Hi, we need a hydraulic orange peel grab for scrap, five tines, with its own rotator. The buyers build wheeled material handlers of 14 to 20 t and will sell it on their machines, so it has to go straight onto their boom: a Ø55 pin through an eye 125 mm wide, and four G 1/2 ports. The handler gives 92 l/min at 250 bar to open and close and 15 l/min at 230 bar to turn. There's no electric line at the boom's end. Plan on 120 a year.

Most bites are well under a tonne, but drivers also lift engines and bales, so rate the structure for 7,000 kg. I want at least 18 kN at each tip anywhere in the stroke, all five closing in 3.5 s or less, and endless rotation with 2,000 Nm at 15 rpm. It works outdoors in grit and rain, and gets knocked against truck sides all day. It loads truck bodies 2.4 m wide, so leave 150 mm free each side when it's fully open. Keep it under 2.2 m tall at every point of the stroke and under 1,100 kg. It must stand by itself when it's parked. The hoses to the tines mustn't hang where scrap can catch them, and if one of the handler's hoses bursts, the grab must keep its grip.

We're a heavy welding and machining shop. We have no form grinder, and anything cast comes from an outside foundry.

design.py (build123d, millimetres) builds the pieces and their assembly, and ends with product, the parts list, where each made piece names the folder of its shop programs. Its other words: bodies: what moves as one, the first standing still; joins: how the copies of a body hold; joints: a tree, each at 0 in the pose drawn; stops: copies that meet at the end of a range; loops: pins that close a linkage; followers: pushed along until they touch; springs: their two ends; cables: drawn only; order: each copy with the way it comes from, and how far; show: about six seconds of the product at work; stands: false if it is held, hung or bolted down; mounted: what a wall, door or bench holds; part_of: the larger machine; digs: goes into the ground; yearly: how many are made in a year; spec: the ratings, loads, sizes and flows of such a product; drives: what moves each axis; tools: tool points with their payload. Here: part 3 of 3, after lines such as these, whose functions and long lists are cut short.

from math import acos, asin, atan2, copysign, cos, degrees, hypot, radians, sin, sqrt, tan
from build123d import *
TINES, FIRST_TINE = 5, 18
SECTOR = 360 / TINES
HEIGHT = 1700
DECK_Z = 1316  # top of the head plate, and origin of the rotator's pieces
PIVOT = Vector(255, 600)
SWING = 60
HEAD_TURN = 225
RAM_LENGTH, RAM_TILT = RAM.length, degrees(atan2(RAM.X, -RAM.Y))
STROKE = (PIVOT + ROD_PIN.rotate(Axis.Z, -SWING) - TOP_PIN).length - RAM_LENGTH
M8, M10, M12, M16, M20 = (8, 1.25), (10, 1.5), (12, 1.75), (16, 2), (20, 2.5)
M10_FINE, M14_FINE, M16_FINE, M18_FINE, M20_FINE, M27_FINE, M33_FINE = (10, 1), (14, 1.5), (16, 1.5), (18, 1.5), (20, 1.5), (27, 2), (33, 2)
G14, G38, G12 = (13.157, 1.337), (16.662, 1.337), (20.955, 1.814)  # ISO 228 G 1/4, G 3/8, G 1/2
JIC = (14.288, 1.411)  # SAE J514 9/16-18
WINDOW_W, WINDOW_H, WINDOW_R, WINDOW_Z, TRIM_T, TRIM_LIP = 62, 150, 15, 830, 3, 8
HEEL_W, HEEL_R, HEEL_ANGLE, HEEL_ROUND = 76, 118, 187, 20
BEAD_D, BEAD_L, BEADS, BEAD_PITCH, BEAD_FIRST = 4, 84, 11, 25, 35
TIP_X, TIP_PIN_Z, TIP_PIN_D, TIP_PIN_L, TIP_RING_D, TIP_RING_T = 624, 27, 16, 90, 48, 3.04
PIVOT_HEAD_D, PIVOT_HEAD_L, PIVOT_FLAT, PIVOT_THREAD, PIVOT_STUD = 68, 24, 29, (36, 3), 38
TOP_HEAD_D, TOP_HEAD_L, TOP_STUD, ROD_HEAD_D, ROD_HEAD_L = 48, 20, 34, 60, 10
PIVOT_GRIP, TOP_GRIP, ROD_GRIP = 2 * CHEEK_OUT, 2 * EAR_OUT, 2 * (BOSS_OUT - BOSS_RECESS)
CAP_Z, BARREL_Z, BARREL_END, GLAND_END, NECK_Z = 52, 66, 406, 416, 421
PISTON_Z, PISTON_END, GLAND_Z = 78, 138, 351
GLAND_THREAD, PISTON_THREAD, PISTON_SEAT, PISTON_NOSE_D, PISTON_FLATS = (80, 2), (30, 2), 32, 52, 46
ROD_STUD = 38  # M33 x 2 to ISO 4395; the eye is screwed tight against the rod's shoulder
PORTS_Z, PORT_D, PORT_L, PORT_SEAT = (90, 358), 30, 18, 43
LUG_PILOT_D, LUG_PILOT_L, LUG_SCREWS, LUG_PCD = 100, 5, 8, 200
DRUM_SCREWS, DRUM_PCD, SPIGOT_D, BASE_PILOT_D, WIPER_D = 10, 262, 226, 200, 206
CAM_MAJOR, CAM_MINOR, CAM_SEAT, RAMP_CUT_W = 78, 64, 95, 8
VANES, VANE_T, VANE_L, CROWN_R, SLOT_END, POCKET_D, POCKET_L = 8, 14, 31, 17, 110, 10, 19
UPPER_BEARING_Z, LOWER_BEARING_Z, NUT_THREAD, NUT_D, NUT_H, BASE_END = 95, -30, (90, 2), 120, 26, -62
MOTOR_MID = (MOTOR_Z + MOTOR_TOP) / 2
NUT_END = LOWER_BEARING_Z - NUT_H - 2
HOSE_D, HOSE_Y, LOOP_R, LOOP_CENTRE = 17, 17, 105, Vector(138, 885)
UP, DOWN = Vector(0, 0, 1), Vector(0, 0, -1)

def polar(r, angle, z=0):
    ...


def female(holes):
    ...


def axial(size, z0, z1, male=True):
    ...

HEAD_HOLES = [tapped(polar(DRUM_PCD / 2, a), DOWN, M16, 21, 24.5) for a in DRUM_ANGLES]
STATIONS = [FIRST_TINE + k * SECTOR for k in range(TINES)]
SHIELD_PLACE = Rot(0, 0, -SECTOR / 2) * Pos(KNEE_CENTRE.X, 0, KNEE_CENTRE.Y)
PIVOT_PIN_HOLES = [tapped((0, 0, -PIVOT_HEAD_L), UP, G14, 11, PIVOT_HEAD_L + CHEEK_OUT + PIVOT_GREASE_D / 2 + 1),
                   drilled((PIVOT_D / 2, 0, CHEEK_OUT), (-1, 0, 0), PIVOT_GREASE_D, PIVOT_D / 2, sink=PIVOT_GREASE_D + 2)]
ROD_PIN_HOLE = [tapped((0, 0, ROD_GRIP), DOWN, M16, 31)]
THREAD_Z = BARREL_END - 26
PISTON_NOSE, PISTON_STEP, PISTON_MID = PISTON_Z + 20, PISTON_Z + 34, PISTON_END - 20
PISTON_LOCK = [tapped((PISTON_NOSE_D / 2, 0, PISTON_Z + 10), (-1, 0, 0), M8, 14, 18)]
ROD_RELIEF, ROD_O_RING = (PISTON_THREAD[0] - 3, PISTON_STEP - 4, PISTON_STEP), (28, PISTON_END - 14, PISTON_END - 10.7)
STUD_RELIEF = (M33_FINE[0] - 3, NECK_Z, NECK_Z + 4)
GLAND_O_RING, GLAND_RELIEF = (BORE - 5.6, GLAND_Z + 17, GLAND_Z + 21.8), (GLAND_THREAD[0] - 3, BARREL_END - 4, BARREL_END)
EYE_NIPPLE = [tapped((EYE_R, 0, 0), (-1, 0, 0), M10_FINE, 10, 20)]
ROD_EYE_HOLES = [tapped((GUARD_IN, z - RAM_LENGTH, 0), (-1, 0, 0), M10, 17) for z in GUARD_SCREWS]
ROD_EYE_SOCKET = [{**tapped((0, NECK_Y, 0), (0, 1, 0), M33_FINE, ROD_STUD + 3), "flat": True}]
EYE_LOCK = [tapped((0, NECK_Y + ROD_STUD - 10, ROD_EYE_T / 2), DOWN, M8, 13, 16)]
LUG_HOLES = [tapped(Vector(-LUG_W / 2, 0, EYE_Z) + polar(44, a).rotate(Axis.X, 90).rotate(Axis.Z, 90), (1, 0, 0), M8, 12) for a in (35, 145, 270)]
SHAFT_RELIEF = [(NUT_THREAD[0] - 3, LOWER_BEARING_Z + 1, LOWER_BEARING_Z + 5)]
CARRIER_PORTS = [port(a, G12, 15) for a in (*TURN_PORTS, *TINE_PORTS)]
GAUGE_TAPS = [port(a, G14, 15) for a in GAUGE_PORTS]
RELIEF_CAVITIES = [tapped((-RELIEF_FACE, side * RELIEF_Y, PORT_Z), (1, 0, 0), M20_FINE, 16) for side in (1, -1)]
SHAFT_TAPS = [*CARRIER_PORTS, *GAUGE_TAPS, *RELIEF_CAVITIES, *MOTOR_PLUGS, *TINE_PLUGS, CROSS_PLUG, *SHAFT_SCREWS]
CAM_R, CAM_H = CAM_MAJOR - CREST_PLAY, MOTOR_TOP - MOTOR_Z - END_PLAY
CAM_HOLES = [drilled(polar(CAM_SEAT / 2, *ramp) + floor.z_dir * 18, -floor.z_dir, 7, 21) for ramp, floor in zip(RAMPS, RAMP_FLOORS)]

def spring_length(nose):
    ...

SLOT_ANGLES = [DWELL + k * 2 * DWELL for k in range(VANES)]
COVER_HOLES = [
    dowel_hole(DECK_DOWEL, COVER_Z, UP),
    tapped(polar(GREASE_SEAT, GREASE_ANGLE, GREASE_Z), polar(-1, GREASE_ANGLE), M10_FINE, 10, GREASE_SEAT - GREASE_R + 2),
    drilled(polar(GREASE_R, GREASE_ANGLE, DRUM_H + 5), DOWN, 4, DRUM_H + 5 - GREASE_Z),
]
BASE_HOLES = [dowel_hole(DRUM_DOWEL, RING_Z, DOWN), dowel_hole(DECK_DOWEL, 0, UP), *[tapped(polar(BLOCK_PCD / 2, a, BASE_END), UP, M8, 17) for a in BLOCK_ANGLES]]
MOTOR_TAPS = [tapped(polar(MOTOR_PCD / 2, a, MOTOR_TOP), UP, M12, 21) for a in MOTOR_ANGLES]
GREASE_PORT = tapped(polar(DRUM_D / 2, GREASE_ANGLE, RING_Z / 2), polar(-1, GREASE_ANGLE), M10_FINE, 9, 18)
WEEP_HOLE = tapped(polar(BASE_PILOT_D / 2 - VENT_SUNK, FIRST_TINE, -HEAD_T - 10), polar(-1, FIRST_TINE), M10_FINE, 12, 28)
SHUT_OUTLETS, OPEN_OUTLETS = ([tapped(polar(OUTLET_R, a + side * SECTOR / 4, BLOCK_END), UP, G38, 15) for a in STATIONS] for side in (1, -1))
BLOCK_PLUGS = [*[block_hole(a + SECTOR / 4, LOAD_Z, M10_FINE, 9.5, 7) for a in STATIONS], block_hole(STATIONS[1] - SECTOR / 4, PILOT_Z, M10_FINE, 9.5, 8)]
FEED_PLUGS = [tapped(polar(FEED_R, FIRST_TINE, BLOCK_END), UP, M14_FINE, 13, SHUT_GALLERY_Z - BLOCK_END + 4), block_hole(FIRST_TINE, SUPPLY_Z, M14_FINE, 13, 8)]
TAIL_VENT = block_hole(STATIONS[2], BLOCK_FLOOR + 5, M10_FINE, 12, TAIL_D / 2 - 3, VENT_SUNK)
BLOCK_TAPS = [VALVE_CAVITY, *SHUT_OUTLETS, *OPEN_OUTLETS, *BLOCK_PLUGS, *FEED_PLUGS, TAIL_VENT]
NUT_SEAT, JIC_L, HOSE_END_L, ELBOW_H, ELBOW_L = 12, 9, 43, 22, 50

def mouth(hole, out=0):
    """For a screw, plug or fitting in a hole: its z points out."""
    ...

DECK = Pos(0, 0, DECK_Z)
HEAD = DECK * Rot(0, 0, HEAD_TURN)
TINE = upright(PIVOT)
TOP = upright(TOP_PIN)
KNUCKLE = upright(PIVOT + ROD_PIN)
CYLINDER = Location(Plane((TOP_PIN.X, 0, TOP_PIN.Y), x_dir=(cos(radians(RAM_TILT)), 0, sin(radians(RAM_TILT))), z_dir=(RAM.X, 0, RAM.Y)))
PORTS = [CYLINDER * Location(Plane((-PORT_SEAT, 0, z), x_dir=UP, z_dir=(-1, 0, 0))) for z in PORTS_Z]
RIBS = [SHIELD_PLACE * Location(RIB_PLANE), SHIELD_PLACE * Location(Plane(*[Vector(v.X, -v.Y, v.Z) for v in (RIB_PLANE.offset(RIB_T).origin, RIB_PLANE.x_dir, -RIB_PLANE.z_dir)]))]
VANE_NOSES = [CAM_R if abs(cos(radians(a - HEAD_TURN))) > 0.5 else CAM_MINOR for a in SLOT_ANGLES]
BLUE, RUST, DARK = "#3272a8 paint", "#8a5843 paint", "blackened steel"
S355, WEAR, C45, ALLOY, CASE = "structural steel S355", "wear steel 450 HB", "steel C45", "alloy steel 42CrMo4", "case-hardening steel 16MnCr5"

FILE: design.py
MADE = {
    "Lug": (S355, BLUE, female(LUG_HOLES)), "Lug flange": (S355, BLUE), "Lug bush": (CASE, DARK),
    "Rotator shaft": (ALLOY, "#4a4f58 paint", female(SHAFT_TAPS) + axial(NUT_THREAD, NUT_END, SHAFT_RELIEF[0][1])),
    "Cam": (CASE, "steel"), "Vane": (CASE, "steel"), "Crest spring": ("spring steel", "steel"), "Valley spring": ("spring steel", "steel"),
    "Rotator cover": (C45, RUST, female([*COVER_HOLES, *MOTOR_TAPS])), "Vane ring": (C45, RUST), "Rotator base": (C45, RUST, female([*BASE_HOLES, GREASE_PORT, WEEP_HOLE])),
    "Distributor": (C45, DARK, female(BLOCK_TAPS)),
    "Column": (S355, BLUE), "Head plate": (S355, RUST, female(HEAD_HOLES)), "Base plate": (S355, RUST),
    "Cheek": (S355, BLUE), "Left cheek": (S355, BLUE), "Ear": (S355, BLUE), "Left ear": (S355, BLUE),
    "Foot web": (S355, BLUE), "Keeper": (S355, BLUE), "Stop bar": (S355, BLUE),
    "Rib": (S355, RUST), "Shield": (S355, RUST), "Tie bar": (S355, RUST),
    "Right side": (S355, RUST), "Left side": (S355, RUST), "Back strip": (WEAR, RUST), "Belly strip": (WEAR, RUST), "Diaphragm": (S355, RUST),
    "Heel plate": (S355, RUST), "Left heel plate": (S355, RUST), "Pivot tube": (S355, RUST), "Rod boss": (S355, RUST), "Tip": (ALLOY, RUST), "Tip ring": (S355, RUST), "Wear bead": (WEAR, RUST),
    "Pivot bush": (CASE, "steel"), "Eye bush": (CASE, "steel"), "Thrust shim": ("phosphor bronze", "bronze"), "Pivot washer": (S355, DARK),
    "Pivot pin": (ALLOY, DARK, axial(PIVOT_THREAD, PIVOT_GRIP + 6, PIVOT_GRIP + PIVOT_STUD) + female(PIVOT_PIN_HOLES)),
    "Top pin": (ALLOY, DARK, axial(M20, TOP_GRIP + 5, TOP_GRIP + TOP_STUD)), "Rod pin": (ALLOY, DARK, female(ROD_PIN_HOLE)),
    "Barrel": (S355, BLUE, axial(GLAND_THREAD, THREAD_Z + 4, BARREL_END, False)), "Cap": (S355, BLUE), "Cap eye": (S355, BLUE, female(EYE_NIPPLE)),
    "Port boss": (S355, BLUE, axial(G38, 0, PORT_L, False)),
    "Gland": ("ductile iron", DARK, axial(GLAND_THREAD, THREAD_Z + 3, GLAND_RELIEF[1])),
    "Rod": (C45, "chrome", axial(PISTON_THREAD, PISTON_Z + 2, ROD_RELIEF[1]) + axial(M33_FINE, STUD_RELIEF[2], NECK_Z + ROD_STUD)),
    "Rod eye": (S355, BLUE, female([*EYE_NIPPLE, *ROD_EYE_HOLES, *ROD_EYE_SOCKET, *EYE_LOCK])),
    "Piston": (C45, "steel", axial(PISTON_THREAD, PISTON_Z, PISTON_STEP, False) + female(PISTON_LOCK)),
    "Rod guard": (S355, RUST), "Guard band": (S355, RUST), "Guard pad": (S355, RUST),
}


def steel(name, threads=(), finish="zinc steel", **more):
    return {"bought": name, "material": "steel", "finish": finish, **({"threads": threads} if threads else {}), **more}


def soft(name, material="TPU"):
    return {"bought": name, "material": material, "finish": "black rubber"}


# Socket screws are of class 12.9. They, the end screws, the lock screws, the rods and the glands go in with thread-locking compound. O-rings are of 90 Shore A.
# The motor screws are tightened crosswise to 105 N m.
BOUGHT = {
    "Lug screw": {"bought": "ISO4762 M16x55", "finish": DARK}, "Drum screw": {"bought": "ISO4762 M16x120", "finish": DARK},
    "Motor screw": {"bought": "ISO4762 M12x140", "finish": DARK}, "Distributor screw": {"bought": "ISO4762 M8x30"}, "Guard screw": {"bought": "ISO4762 M10x25", "finish": DARK},
    "End screw": {"bought": "ISO4017 M16x30", "finish": DARK}, "Piston lock screw": {"bought": "ISO4026 M8x10"}, "Eye lock screw": {"bought": "ISO4026 M8x8"},
    "Top nut": {"bought": "ISO7040 M20", "finish": DARK}, "Dowel": {"bought": "ISO2338 10x20"},

    "Drum O-ring": {"bought": "ORING 226x3", "material": "rubber NBR"}, "Gland O-ring": {"bought": "ORING 69x3.5", "material": "rubber NBR"},
    "Piston O-ring": {"bought": "ORING 28x2.5", "material": "rubber NBR"}, "Screw O-ring": {"bought": "ORING 16x1.8", "material": "rubber NBR"},
    "Top washer": steel("washer DIN 6340 21x50x6", finish=DARK), "End washer": steel("washer ISO 7093 17x50x3", finish=DARK),
    "Pivot nut": steel("thin locknut M36x3", axial(PIVOT_THREAD, 0, 26, False), DARK),
    "Shaft nut": steel("bearing locknut KMFE 18, M90x2, with locking screw", axial(NUT_THREAD, 0, NUT_H, False), "steel"),
    "Key": steel("key steel DIN 6880 25x14, 50 long", finish="steel"), "Tip pin": steel("spring pin ISO 8752 16x90", finish=DARK),
    "Upper bearing cone": steel("tapered roller bearing 32020 X", finish="steel", grams=1300), "Upper bearing cup": steel("tapered roller bearing 32020 X", finish="steel", grams=600),
    "Lower bearing cone": steel("tapered roller bearing 32018 X", finish="steel", grams=1200), "Lower bearing cup": steel("tapered roller bearing 32018 X", finish="steel", grams=550),
    "Port adapter": steel("hydraulic adapter G1/2 to 15L, 350 bar", axial(G12, 0, -12)),
    "Gauge plug": steel("screw plug G1/4 with captive seal, ISO 1179-2", axial(G14, 0, -12), DARK),
    "Plug M10": steel("taper plug DIN 906 M10x1", axial(M10_FINE, 0, -8)), "Plug M14": steel("taper plug DIN 906 M14x1.5", axial(M14_FINE, 0, -10)),
    "Plug M16": steel("taper plug DIN 906 M16x1.5", axial(M16_FINE, 0, -10)), "Plug M18": steel("taper plug DIN 906 M18x1.5", axial(M18_FINE, 0, -10)),
    "Plug M27": steel("taper plug DIN 906 M27x2", axial(M27_FINE, 0, -12)),
    "Relief valve": steel("relief cartridge with reverse check M20x1.5, 250 bar, 30 l/min", axial(M20_FINE, 0, -13)),
    "Check valve": steel("counterbalance cartridge M27x2 with reverse check, vented, pilot 4.5:1, relieves at 310 bar, 120 l/min", axial(M27_FINE, 0, -14)),
    "Shuttle valve": steel("shuttle valve insert 5.5 x 9, 350 bar", finish="steel"),
    "Vent plug": steel("vent plug M10x1 with collar, opens at 0.5 bar", axial(M10_FINE, 0, -8)),
    "Stud adapter": steel("hydraulic adapter G3/8 to JIC 9/16-18, 350 bar", axial(G38, 0, -12) + axial(JIC, NUT_SEAT, NUT_SEAT + JIC_L)),
    "Hose end": steel("crimped hose end DN10 with swivel nut JIC 9/16-18, 330 bar", axial(JIC, 0, JIC_L, False)),
    "Hose elbow": steel("crimped hose elbow DN10 with G3/8 swivel stud, 330 bar", axial(G38, 0, -12)),
    "Grease nipple": steel("grease nipple DIN 71412 A M10x1", axial(M10_FINE, 0, -5.5)),
    "Pivot nipple": steel("grease nipple DIN 71412 A G1/4", axial(G14, 0, -5.5)),
    "Bearing nipple": steel("funnel grease nipple DIN 3405 A M10x1", axial(M10_FINE, 0, -6.5)),
    "Upper motor seal": soft("rotary seal 95x106x4.2"), "Lower motor seal": soft("rotary seal 95x106x4.2"), "Swivel seal": soft("rotary seal 80x91x4.2"),
    "Face wiper": soft("axial wiper ring 200x222x9", "rubber NBR"), "Dust seal": soft("pin dust seal 55x65x5"),
    "Window trim": soft("edge trim for a wall of 12.7, 400 long", "rubber NBR"),
    "Piston seal": soft("piston seal 75x59.5x6.3"), "Rod seal": soft("rod seal 45x55x8"), "Rod wiper": soft("wiper seal ISO 6195 A 45x53x5/8"),
    "Back-up ring": soft("back-up ring 69.4x75x1.4"),
    "Rod guide ring": {"bought": "guide band 9.7x1.5 for a rod of 45", "material": "PTFE", "flexible": True, "finish": "brown plastic"},
    "Piston guide ring": {"bought": "guide band 9.7x1.5 for a bore of 75", "material": "PTFE", "flexible": True, "finish": "brown plastic"},
}
FIVE = range(1, TINES + 1)


def run(name, first, last=None):
    return [f"{name}-{n}" for n in range(first, (last or first) + 1)]


def of(k, *names, each=1):
    """The copies of those pieces at station k."""
    return [copy for name in names for copy in run(name, each * (k - 1) + 1, each * k)]


def way(k, place, direction):
    """A direction of a place at station k, in the product's frame."""
    return Vector(*direction).transform(Plane(Rot(0, 0, STATIONS[k - 1]) * Rot(*place.orientation)).reverse_transform)


def spot(k, place, point=(0, 0, 0)):
    return (Rot(0, 0, STATIONS[k - 1]) * place * Pos(*point)).position


def put(names, direction=None, travel=0):
    names = [names] if isinstance(names, str) else names
    return {"put": names, **({"from": direction, "travel": travel} if travel else {})}


def screwed(names, holes, turn=0, travel=60):
    return [put(name, -h["along"].rotate(Axis.Z, turn), travel) for name, h in zip(names, holes)]


def oil_at(hole, place):
    return (place * mouth(hole, 3)).position


HERE = Location()
VANE_SPRINGS = [f"{'Crest' if nose == CAM_R else 'Valley'} spring-{VANE_NOSES[: n + 1].count(nose)}" for n, nose in enumerate(VANE_NOSES)]
bodies = {
    "head": ["Lug-1"],
    "body": ["Upper bearing cup-1", "Lower bearing cup-1", "Rotator cover-1", "Vane ring-1", "Rotator base-1", *run("Dowel", 2, 4), *run("Drum O-ring", 1, 2), "Upper motor seal-1",
             "Lower motor seal-1", "Face wiper-1", *run("Drum screw", 1, DRUM_SCREWS), *run("Motor screw", 1, VANES), *run("Screw O-ring", 1, 2 * VANES), "Distributor-1", *run("Swivel seal", 1, 3), "Check valve-1",
             *run("Plug M10", 1, 6), *run("Plug M14", 3, 4), *run("Vent plug", 1, 2), *run("Stud adapter", 6, 15), *run("Hose end", 6, 15), "Grease nipple-11", "Bearing nipple-1",
             "Column-1", "Head plate-1", "Base plate-1", *VANE_SPRINGS],
}
joints = [{"name": "rotate", "type": "hinge", "on": "head", "moves": "body", "at": [0, 0, DECK_Z + MOTOR_MID], "axis": UP}]
drives = [{"joint": "rotate", "by": ["Cam-1", "Vane-1"], "rated": 2000, "peak": 2150, "speed": 90}]
joins = [
    ["Lug-1", "Lug flange-1", "weld"], ["Lug bush-1", "Lug-1", "press"], ["Upper bearing cone-1", "Rotator shaft-1", "press"], ["Lower bearing cone-1", "Rotator shaft-1", "press"],
    ["Upper bearing cup-1", "Rotator cover-1", "press"], ["Lower bearing cup-1", "Rotator base-1", "press"],
    ["Dowel-1", "Rotator shaft-1", "press"], ["Dowel-2", "Vane ring-1", "press"], ["Dowel-3", "Vane ring-1", "press"], ["Dowel-4", "Head plate-1", "press"],
    ["Head plate-1", "Column-1", "weld"], ["Base plate-1", "Column-1", "weld"],  # welds are MAG, in their groove where there is one and else fillets; the main seams are listed
]
stops, loops, followers, springs, cables = [], [], [], [], []
# Column, head plate and ears are welded, bored and turned as one stem, and each pair of cheeks is welded and bored as one fork, before they meet
stem_steps = [put("Column-1"), put("Head plate-1", UP, 50)]
fork_steps, cage_steps, bar_steps, station_steps = [], [], [], []

for n, (angle, nose) in enumerate(zip(SLOT_ANGLES, VANE_NOSES), 1):
    bodies[f"vane {n}"] = [f"Vane-{n}", f"Shuttle valve-{n}"]
    joins.append([f"Shuttle valve-{n}", f"Vane-{n}", "press"])
    joints.append({"name": f"vane {n}", "type": "slide", "on": "body", "moves": f"vane {n}", "at": polar(SLOT_END - 16, angle, DECK_Z + MOTOR_MID), "axis": polar(1, angle), "range": [CAM_MINOR - nose, CAM_R - nose]})
    followers.append({"joint": f"vane {n}", "between": [f"Vane-{n}", "Cam-1"], "toward": -1})
    springs.append({"copy": VANE_SPRINGS[n - 1], "from": ["body", polar(SLOT_END, angle, DECK_Z + MOTOR_MID)], "to": [f"vane {n}", polar(SLOT_END - spring_length(nose), angle, DECK_Z + MOTOR_MID)]})

# Supply, all from the carrier, whose spring-centred valves and pilot lockout stop every motion; the grab has no electrics.
#   close, 250 bar, 92 l/min: port adapter 3, shaft, lower gallery, check valve, five hoses to the piston sides; a tine that is prised open makes the valve relieve at 310 bar
#   open, 250 bar, 92 l/min: port adapter 4, shaft, upper gallery, the check valve's pilot, five hoses to the rod sides
#   turn left and right, 230 bar, 15 l/min: port adapters 1 and 2, shaft, ramps of the cam; relief valves across the two lines
# The hoses are EN 857 2SC DN10, 330 bar, and bend to R 90. They come with their ends crimped on; the order puts the ends alone
for k in FIVE:
    tine, barrel, rod = f"tine {k}", f"barrel {k}", f"rod {k}"
    out, side, down_rod, off_rod = way(k, HERE, (1, 0, 0)), way(k, HERE, (0, 1, 0)), way(k, CYLINDER, (0, 0, 1)), way(k, CYLINDER, (1, 0, 0))
    between = way(k, SHIELD_PLACE, (1, 0, 0))
    (right, left, back, belly, diaphragm, tube, tip, tip_pin) = of(k, "Right side", "Left side", "Back strip", "Belly strip", "Diaphragm", "Pivot tube", "Tip", "Tip pin")
    (shell, cap, cap_eye, gland, shank, rod_eye, piston, guard, band) = of(k, "Barrel", "Cap", "Cap eye", "Gland", "Rod", "Rod eye", "Piston", "Rod guard", "Guard band")
    (web, trim, shield, bar) = of(k, "Foot web", "Window trim", "Shield", "Tie bar")
    cheeks, ears, heels = of(k, "Cheek", "Left cheek"), of(k, "Ear", "Left ear"), of(k, "Heel plate", "Left heel plate")
    open_stop, shut_stop = of(k, "Stop bar", each=2)
    (keepers, ribs, bosses, rings, bushes, dust_seals, shims, ports, eye_bushes) = (of(k, name, each=2) for name in ("Keeper", "Rib", "Rod boss", "Tip ring", "Pivot bush", "Dust seal", "Thrust shim", "Port boss", "Eye bush"))
    beads, nipples = of(k, "Wear bead", each=BEADS), of(k, "Grease nipple", each=2) + of(k, "Pivot nipple")
    next_rib = f"Rib-{2 * (k % TINES) + 2}"

    bodies["body"] += [*cheeks, *ears, *ribs, *shims, *keepers, web, trim, open_stop, shut_stop, shield, bar, nipples[2], *of(k, "Distributor screw", "Pivot pin", "Pivot washer", "Pivot nut", "Top pin", "Top washer", "Top nut")]
    bodies[tine] = [right, left, back, belly, diaphragm, tube, tip, tip_pin, *heels, *bosses, *rings, *beads, *bushes, *dust_seals, *of(k, "Rod pin", "End washer", "End screw")]
    bodies[barrel] = [shell, cap, cap_eye, gland, *ports, eye_bushes[0], nipples[0], *of(k, "Gland O-ring", "Back-up ring", "Rod guide ring", "Rod seal", "Rod wiper", "Hose elbow", "Stud adapter", "Hose end")]
    bodies[rod] = [shank, rod_eye, piston, guard, band, eye_bushes[1], nipples[1], *of(k, "Piston seal", "Piston O-ring", "Piston lock screw", "Eye lock screw", "Guard pad"), *of(k, "Piston guide ring", "Guard screw", each=2)]

    joints += [
        {"name": tine, "type": "hinge", "on": "body", "moves": tine, "at": spot(k, TINE), "axis": side, "range": [0, SWING]},
        {"name": f"cylinder swing {k}", "type": "hinge", "on": "body", "moves": barrel, "at": spot(k, TOP), "axis": side},  # no range of its own: the loop holds it to 6 degrees
        {"name": f"stroke {k}", "type": "slide", "on": barrel, "moves": rod, "at": spot(k, CYLINDER, (0, 0, GLAND_Z + 20)), "axis": down_rod, "range": [0, STROKE]},
    ]
    loops.append({"between": [rod, tine], "at": spot(k, KNUCKLE), "axis": side})
    stops += [{"joint": tine, "at": 0, "between": [heels[0], open_stop]}, {"joint": tine, "at": SWING, "between": [heels[0], shut_stop]}]
    drives.append({"joint": f"stroke {k}", "by": [shell, piston], "rated": 110000, "peak": 110000, "speed": 69})  # a bore of 75, at 250 bar and 18.4 l/min

    joins += [[a, b, "weld"] for a, b in [
        *[(c, p) for c in cheeks for p in ("Base plate-1", "Column-1")], *[(e, p) for e in ears for p in ("Head plate-1", "Column-1")],
        (web, "Base plate-1"), (web, cheeks[0]), (keepers[0], cheeks[0]), (keepers[1], ears[0]), *[(s, c) for s in (open_stop, shut_stop) for c in cheeks],
        *[(r, p) for r in ribs for p in (shield, "Head plate-1")], (ribs[0], cheeks[0]), (ribs[1], f"Left cheek-{(k - 2) % TINES + 1}"), (bar, ribs[0]), (bar, next_rib),
        *[(p, s) for p in (back, belly, tube, diaphragm, tip) for s in (right, left)], (tip, belly),
        *zip(heels, (right, left)), *zip(bosses, (right, left)), *zip(bosses, heels), *zip(rings, (right, left)), *[(b, back) for b in beads],
        (cap, shell), (cap_eye, cap), *[(p, shell) for p in ports], (band, guard),
    ]]
    joins += [[a, b, "press"] for a, b in [*[(b, tube) for b in (*bushes, *dust_seals)], (tip_pin, tip), *zip(eye_bushes, (cap_eye, rod_eye))]]

    shut_from, open_from = ((DECK * mouth(h[k - 1], NUT_SEAT + HOSE_END_L)).position for h in (SHUT_OUTLETS, OPEN_OUTLETS))
    loop = [(LOOP_CENTRE + polar(LOOP_R, a), polar(1, a + 90)) for a in (180, 225, 270, 315, 360 + RAM_TILT)]
    cables += [
        {"d": HOSE_D, "finish": "black rubber", "through": [
            ["body", shut_from, DOWN],
            *[[body, spot(k, HERE, (p.X, HOSE_Y + 3 * (body == barrel), p.Y)), way(k, HERE, (t.X, 0, t.Y))] for body, (p, t) in zip(["body"] * 3 + [barrel] * 2, loop)],
            [barrel, spot(k, PORTS[0], (ELBOW_L, 0, PORT_L + ELBOW_H)), -down_rod]]},
        {"d": HOSE_D, "finish": "black rubber", "through": [
            ["body", open_from, DOWN], ["body", spot(k, HERE, (58, -HOSE_Y, 950)), DOWN], ["body", spot(k, HERE, (124, -11, WINDOW_Z + 4)), way(k, HERE, (0.86, 0.08, -0.5))],
            [barrel, spot(k, PORTS[1], (0, 0, PORT_L + NUT_SEAT + HOSE_END_L)), off_rod]]},
    ]

    stem_steps += [put(ears, out, 150), put(keepers[1], -side, 30)]
    fork_steps += [{"group": f"fork {k}", "steps": [put(cheeks[1]), put([open_stop, shut_stop], -side, 30), put(cheeks[0], -side, 30), put(keepers[0], -side, 30)]}, put(f"@fork {k}", out, 250)]
    cage_steps += [put(web, between, 200), {"group": f"shield {k}", "steps": [put(shield), put(ribs[0], way(k, RIBS[0], (0, 0, 1)), 40), put(ribs[1], way(k, RIBS[1], (0, 0, -1)), 40)]}, put(f"@shield {k}", between, 300)]
    bar_steps.append(put(bar, out, 100))
    station_steps += [
        {"put": [trim], "in_place": "wound"},
        *[{"put": [f"Hose end-{n}"], "path": [DOWN * 235, side * across_by, out * 400]} for n, across_by in ((TINES + k, -HOSE_Y), (2 * TINES + k, HOSE_Y))],
        {"group": f"gland {k}", "steps": [put(gland), {"put": of(k, "Rod guide ring"), "in_place": "wound"}, put(of(k, "Rod seal"), -down_rod, 70), put(of(k, "Rod wiper"), down_rod, 20),
                                          put(of(k, "Back-up ring"), -down_rod, 40), put(of(k, "Gland O-ring"), -down_rod, 40)]},
        {"group": f"piston {k}", "steps": [put(piston), put(of(k, "Piston seal"), down_rod, 40), {"put": of(k, "Piston guide ring", each=2), "in_place": "wound"}]},
        {"group": f"rod {k}", "steps": [
            put(shank), put(rod_eye, down_rod, 45), put(eye_bushes[1], side, 60), put(nipples[1], off_rod, 20), put(f"@gland {k}", -down_rod, 350),
            put(of(k, "Piston O-ring"), -down_rod, 60), put(f"@piston {k}", -down_rod, 70), put(of(k, "Piston lock screw"), off_rod, 30), put(of(k, "Eye lock screw"), side, 20)]},
        {"group": f"guard {k}", "steps": [put(guard), put(band, off_rod, 100)]},
        {"group": f"cylinder {k}", "steps": [
            put(shell), put(cap, -down_rod, 20), put(cap_eye, -down_rod, 20), put(ports, -off_rod, 20), put(eye_bushes[0], side, 60), put(nipples[0], off_rod, 20),
            put(f"@rod {k}", down_rod, 340), put(of(k, "Hose elbow", "Stud adapter"), -off_rod, 30), put(f"@guard {k}", off_rod, 100), put(of(k, "Guard pad"), off_rod, 20), put(of(k, "Guard screw", each=2), off_rod, 40)]},
        put(f"@cylinder {k}", down_rod, 900), {"put": of(k, "Top pin"), "path": [side * -128, between * 300]}, {"put": of(k, "Hose end"), "path": [off_rod * -20, side * 78, out * 450]},
        *[{"put": of(k, name), "path": [side * 50, between.rotate(Axis.Z, SECTOR) * 300]} for name in ("Top washer", "Top nut")],
        {"group": f"side {k}", "steps": [put(right), put(heels[0], side, 30)]},
        {"group": f"tine {k}", "steps": [
            put(left), put(heels[1], -side, 30), put([tube, belly, diaphragm], -side, 120), put(f"@side {k}", -side, 50), put(bosses[0], -side, 50), put(bosses[1], side, 50), put(back, out + UP * 0.6, 200),
            put(tip, DOWN, 80), put(rings[0], -side, 20), put(rings[1], side, 20), put(beads, out, 20), put(tip_pin, side, 100),
            put(bushes[0], -side, 60), put(bushes[1], side, 60), put(dust_seals[0], -side, 20), put(dust_seals[1], side, 20)]},
        put(f"@tine {k}", way(k, TINE, polar(-1, HEEL_ANGLE)), 500), put(shims, DOWN, 200),
        put(of(k, "Pivot pin"), -side, 210), put(of(k, "Pivot washer"), side, 50), put(of(k, "Pivot nut"), side, 50), put(nipples[2], -side, 20),
        put(of(k, "Rod pin"), side, 140), put(of(k, "End washer"), -side, 20), put(of(k, "End screw"), -side, 50),
    ]

EYE_WAY = polar(1, HEAD_TURN)
rotator_steps = [
    {"group": "cover", "steps": [
        put("Rotator cover-1"), put("Upper bearing cup-1", UP, 50), put("Upper motor seal-1", DOWN, 20), put("Drum O-ring-1", DOWN, 20), put("Face wiper-1", UP, 20),
        put(run("Screw O-ring", 1, VANES), DOWN, 20), *screwed(["Grease nipple-11"], COVER_HOLES[1:])]},
    *[{"group": f"vane {n}", "steps": [put(f"Vane-{n}"), put(f"Shuttle valve-{n}", polar(1, a + 90), 15)]} for n, a in enumerate(SLOT_ANGLES, 1)],
    {"group": "ring", "steps": [
        put("Vane ring-1"), put("Dowel-2", UP, 20), put("Dowel-3", DOWN, 20),
        *[step for n, a in enumerate(SLOT_ANGLES, 1) for step in (put(VANE_SPRINGS[n - 1], DOWN, 60), put(f"@vane {n}", polar(-1, a), 35))]]},
    {"group": "base", "steps": [put("Rotator base-1"), put("Lower bearing cup-1", DOWN, 70), put("Lower motor seal-1", UP, 20), put("Drum O-ring-2", UP, 20),
                                put(run("Screw O-ring", VANES + 1, 2 * VANES), UP, 20), *screwed(["Bearing nipple-1", "Vent plug-1"], [GREASE_PORT, WEEP_HOLE], travel=20)]},
    {"group": "distributor", "steps": [
        put("Distributor-1"), put("Swivel seal-3", UP, 90), put("Swivel seal-2", UP, 60), put("Swivel seal-1", UP, 30),
        *screwed([*run("Plug M10", 1, 6), *run("Plug M14", 3, 4), "Vent plug-2"], [*BLOCK_PLUGS, *FEED_PLUGS, TAIL_VENT]),
        *screwed(run("Stud adapter", 6, 15), [*SHUT_OUTLETS, *OPEN_OUTLETS]), put("Check valve-1", DOWN, 70)]},
    {"group": "rotator", "steps": [
        put("Rotator shaft-1"), put([*run("Plug M14", 1, 2), *run("Plug M18", 1, 2), "Plug M27-1", "Dowel-1"], UP, 30), put(run("Plug M16", 1, 2), DOWN, 30),
        put("Upper bearing cone-1", DOWN, 280), put("@cover", DOWN, 280),  # a thin sleeve takes its seal past the keyways
        put("Key-1", EYE_WAY, 20), put("Key-2", -EYE_WAY, 20), put("Cam-1", DOWN, 230),
        put("@ring", DOWN, 250),  # a sleeve holds the vanes back until they ride on the cam
        put("@base", DOWN, 180), put(run("Motor screw", 1, VANES), DOWN, 150), put("Lower bearing cone-1", DOWN, 160), put("Shaft nut-1", DOWN, 130),
        put("@distributor", DOWN, 95), put(run("Distributor screw", 1, TINES), DOWN, 180)]},
    put("Dowel-4", UP, 20), put("@rotator", UP, 300), put(run("Drum screw", 1, DRUM_SCREWS), UP, 150),
    *screwed([*run("Port adapter", 1, 4), *run("Gauge plug", 1, 4), *run("Relief valve", 1, 2)], [*CARRIER_PORTS, *GAUGE_TAPS, *RELIEF_CAVITIES], HEAD_TURN),
    {"group": "lug", "steps": [put("Lug flange-1"), put("Lug-1", UP, 50), put("Lug bush-1", EYE_WAY, 140)]},
    put("@lug", UP, 30), put(run("Lug screw", 1, LUG_SCREWS), UP, 200),
]
SHUT = {f"stroke {k}": STROKE for k in FIVE}
PAYLOAD_KG = 7000  # the rating of the structure; a bite of scrap weighs some 800

product = {
    "name": "Five-tine hydraulic orange peel grab",
    "yearly": 120,
    "pieces": {
        **{name: {"folder": name.lower().replace(" ", "_"), "material": m[0], "finish": m[1], **({"threads": m[2]} if m[2:] else {})} for name, m in MADE.items()},
        **BOUGHT,
    },
    "bodies": bodies,
    "joins": joins,
    "joints": joints,
    "stops": stops,
    "loops": loops,
    "followers": followers,
    "springs": springs,
    "cables": cables,
    "drives": drives,
    "tools": [{"on": f"Tip-{k}", "at": spot(k, HERE, (PIVOT.X + TIP_X, 0, 0)), "payload_kg": PAYLOAD_KG / TINES} for k in FIVE],
    "order": [*stem_steps, put("Base plate-1", DOWN, 50), *fork_steps, *cage_steps, *bar_steps, *rotator_steps, *station_steps],
    "show": [
        {"move": SHUT, "seconds": 2},
        {"move": {"rotate": 180}, "seconds": 2},
        {"move": {name: 0 for name in SHUT}, "seconds": 1.5},
        {"move": {"rotate": 0}, "seconds": 1.5},
    ],
    "stands": False,  # it hangs at work, and is parked open on its tips
    "mounted": ["Lug bush-1"],  # on the carrier's pin
    "part_of": "material handler",
    "digs": [copy for k in FIVE for copy in bodies[f"tine {k}"]],
    "spec": {
        "size": [None, None, HEIGHT],
        "grams": 900000,
        "loads": [{"in": "Barrel-1", "bar": 310}, {"on": "Tip-1", "newtons": 39000, "way": way(1, HERE, (1, 0, 0))}],
        "flows": [
            {"of": "hydraulic oil", "bar": 250, "in": oil_at(CARRIER_PORTS[2], HEAD), "out": oil_at(SHUT_OUTLETS[0], DECK), "bore": 6},
            {"of": "hydraulic oil", "bar": 250, "in": oil_at(CARRIER_PORTS[3], HEAD), "out": oil_at(OPEN_OUTLETS[0], DECK), "bore": 6},
            {"of": "hydraulic oil", "bar": 230, "in": oil_at(CARRIER_PORTS[0], HEAD), "out": oil_at(CAM_HOLES[0], HEAD * Pos(0, 0, MOTOR_MID)), "bore": 6},
            {"of": "hydraulic oil", "bar": 250, "in": spot(1, PORTS[0], (0, 0, PORT_L)), "out": spot(1, CYLINDER, (-32, 0, PORTS_Z[0])), "bore": 6},
        ],
        "mates": [["Rotator shaft-1", "G1/2"]],
    },
}
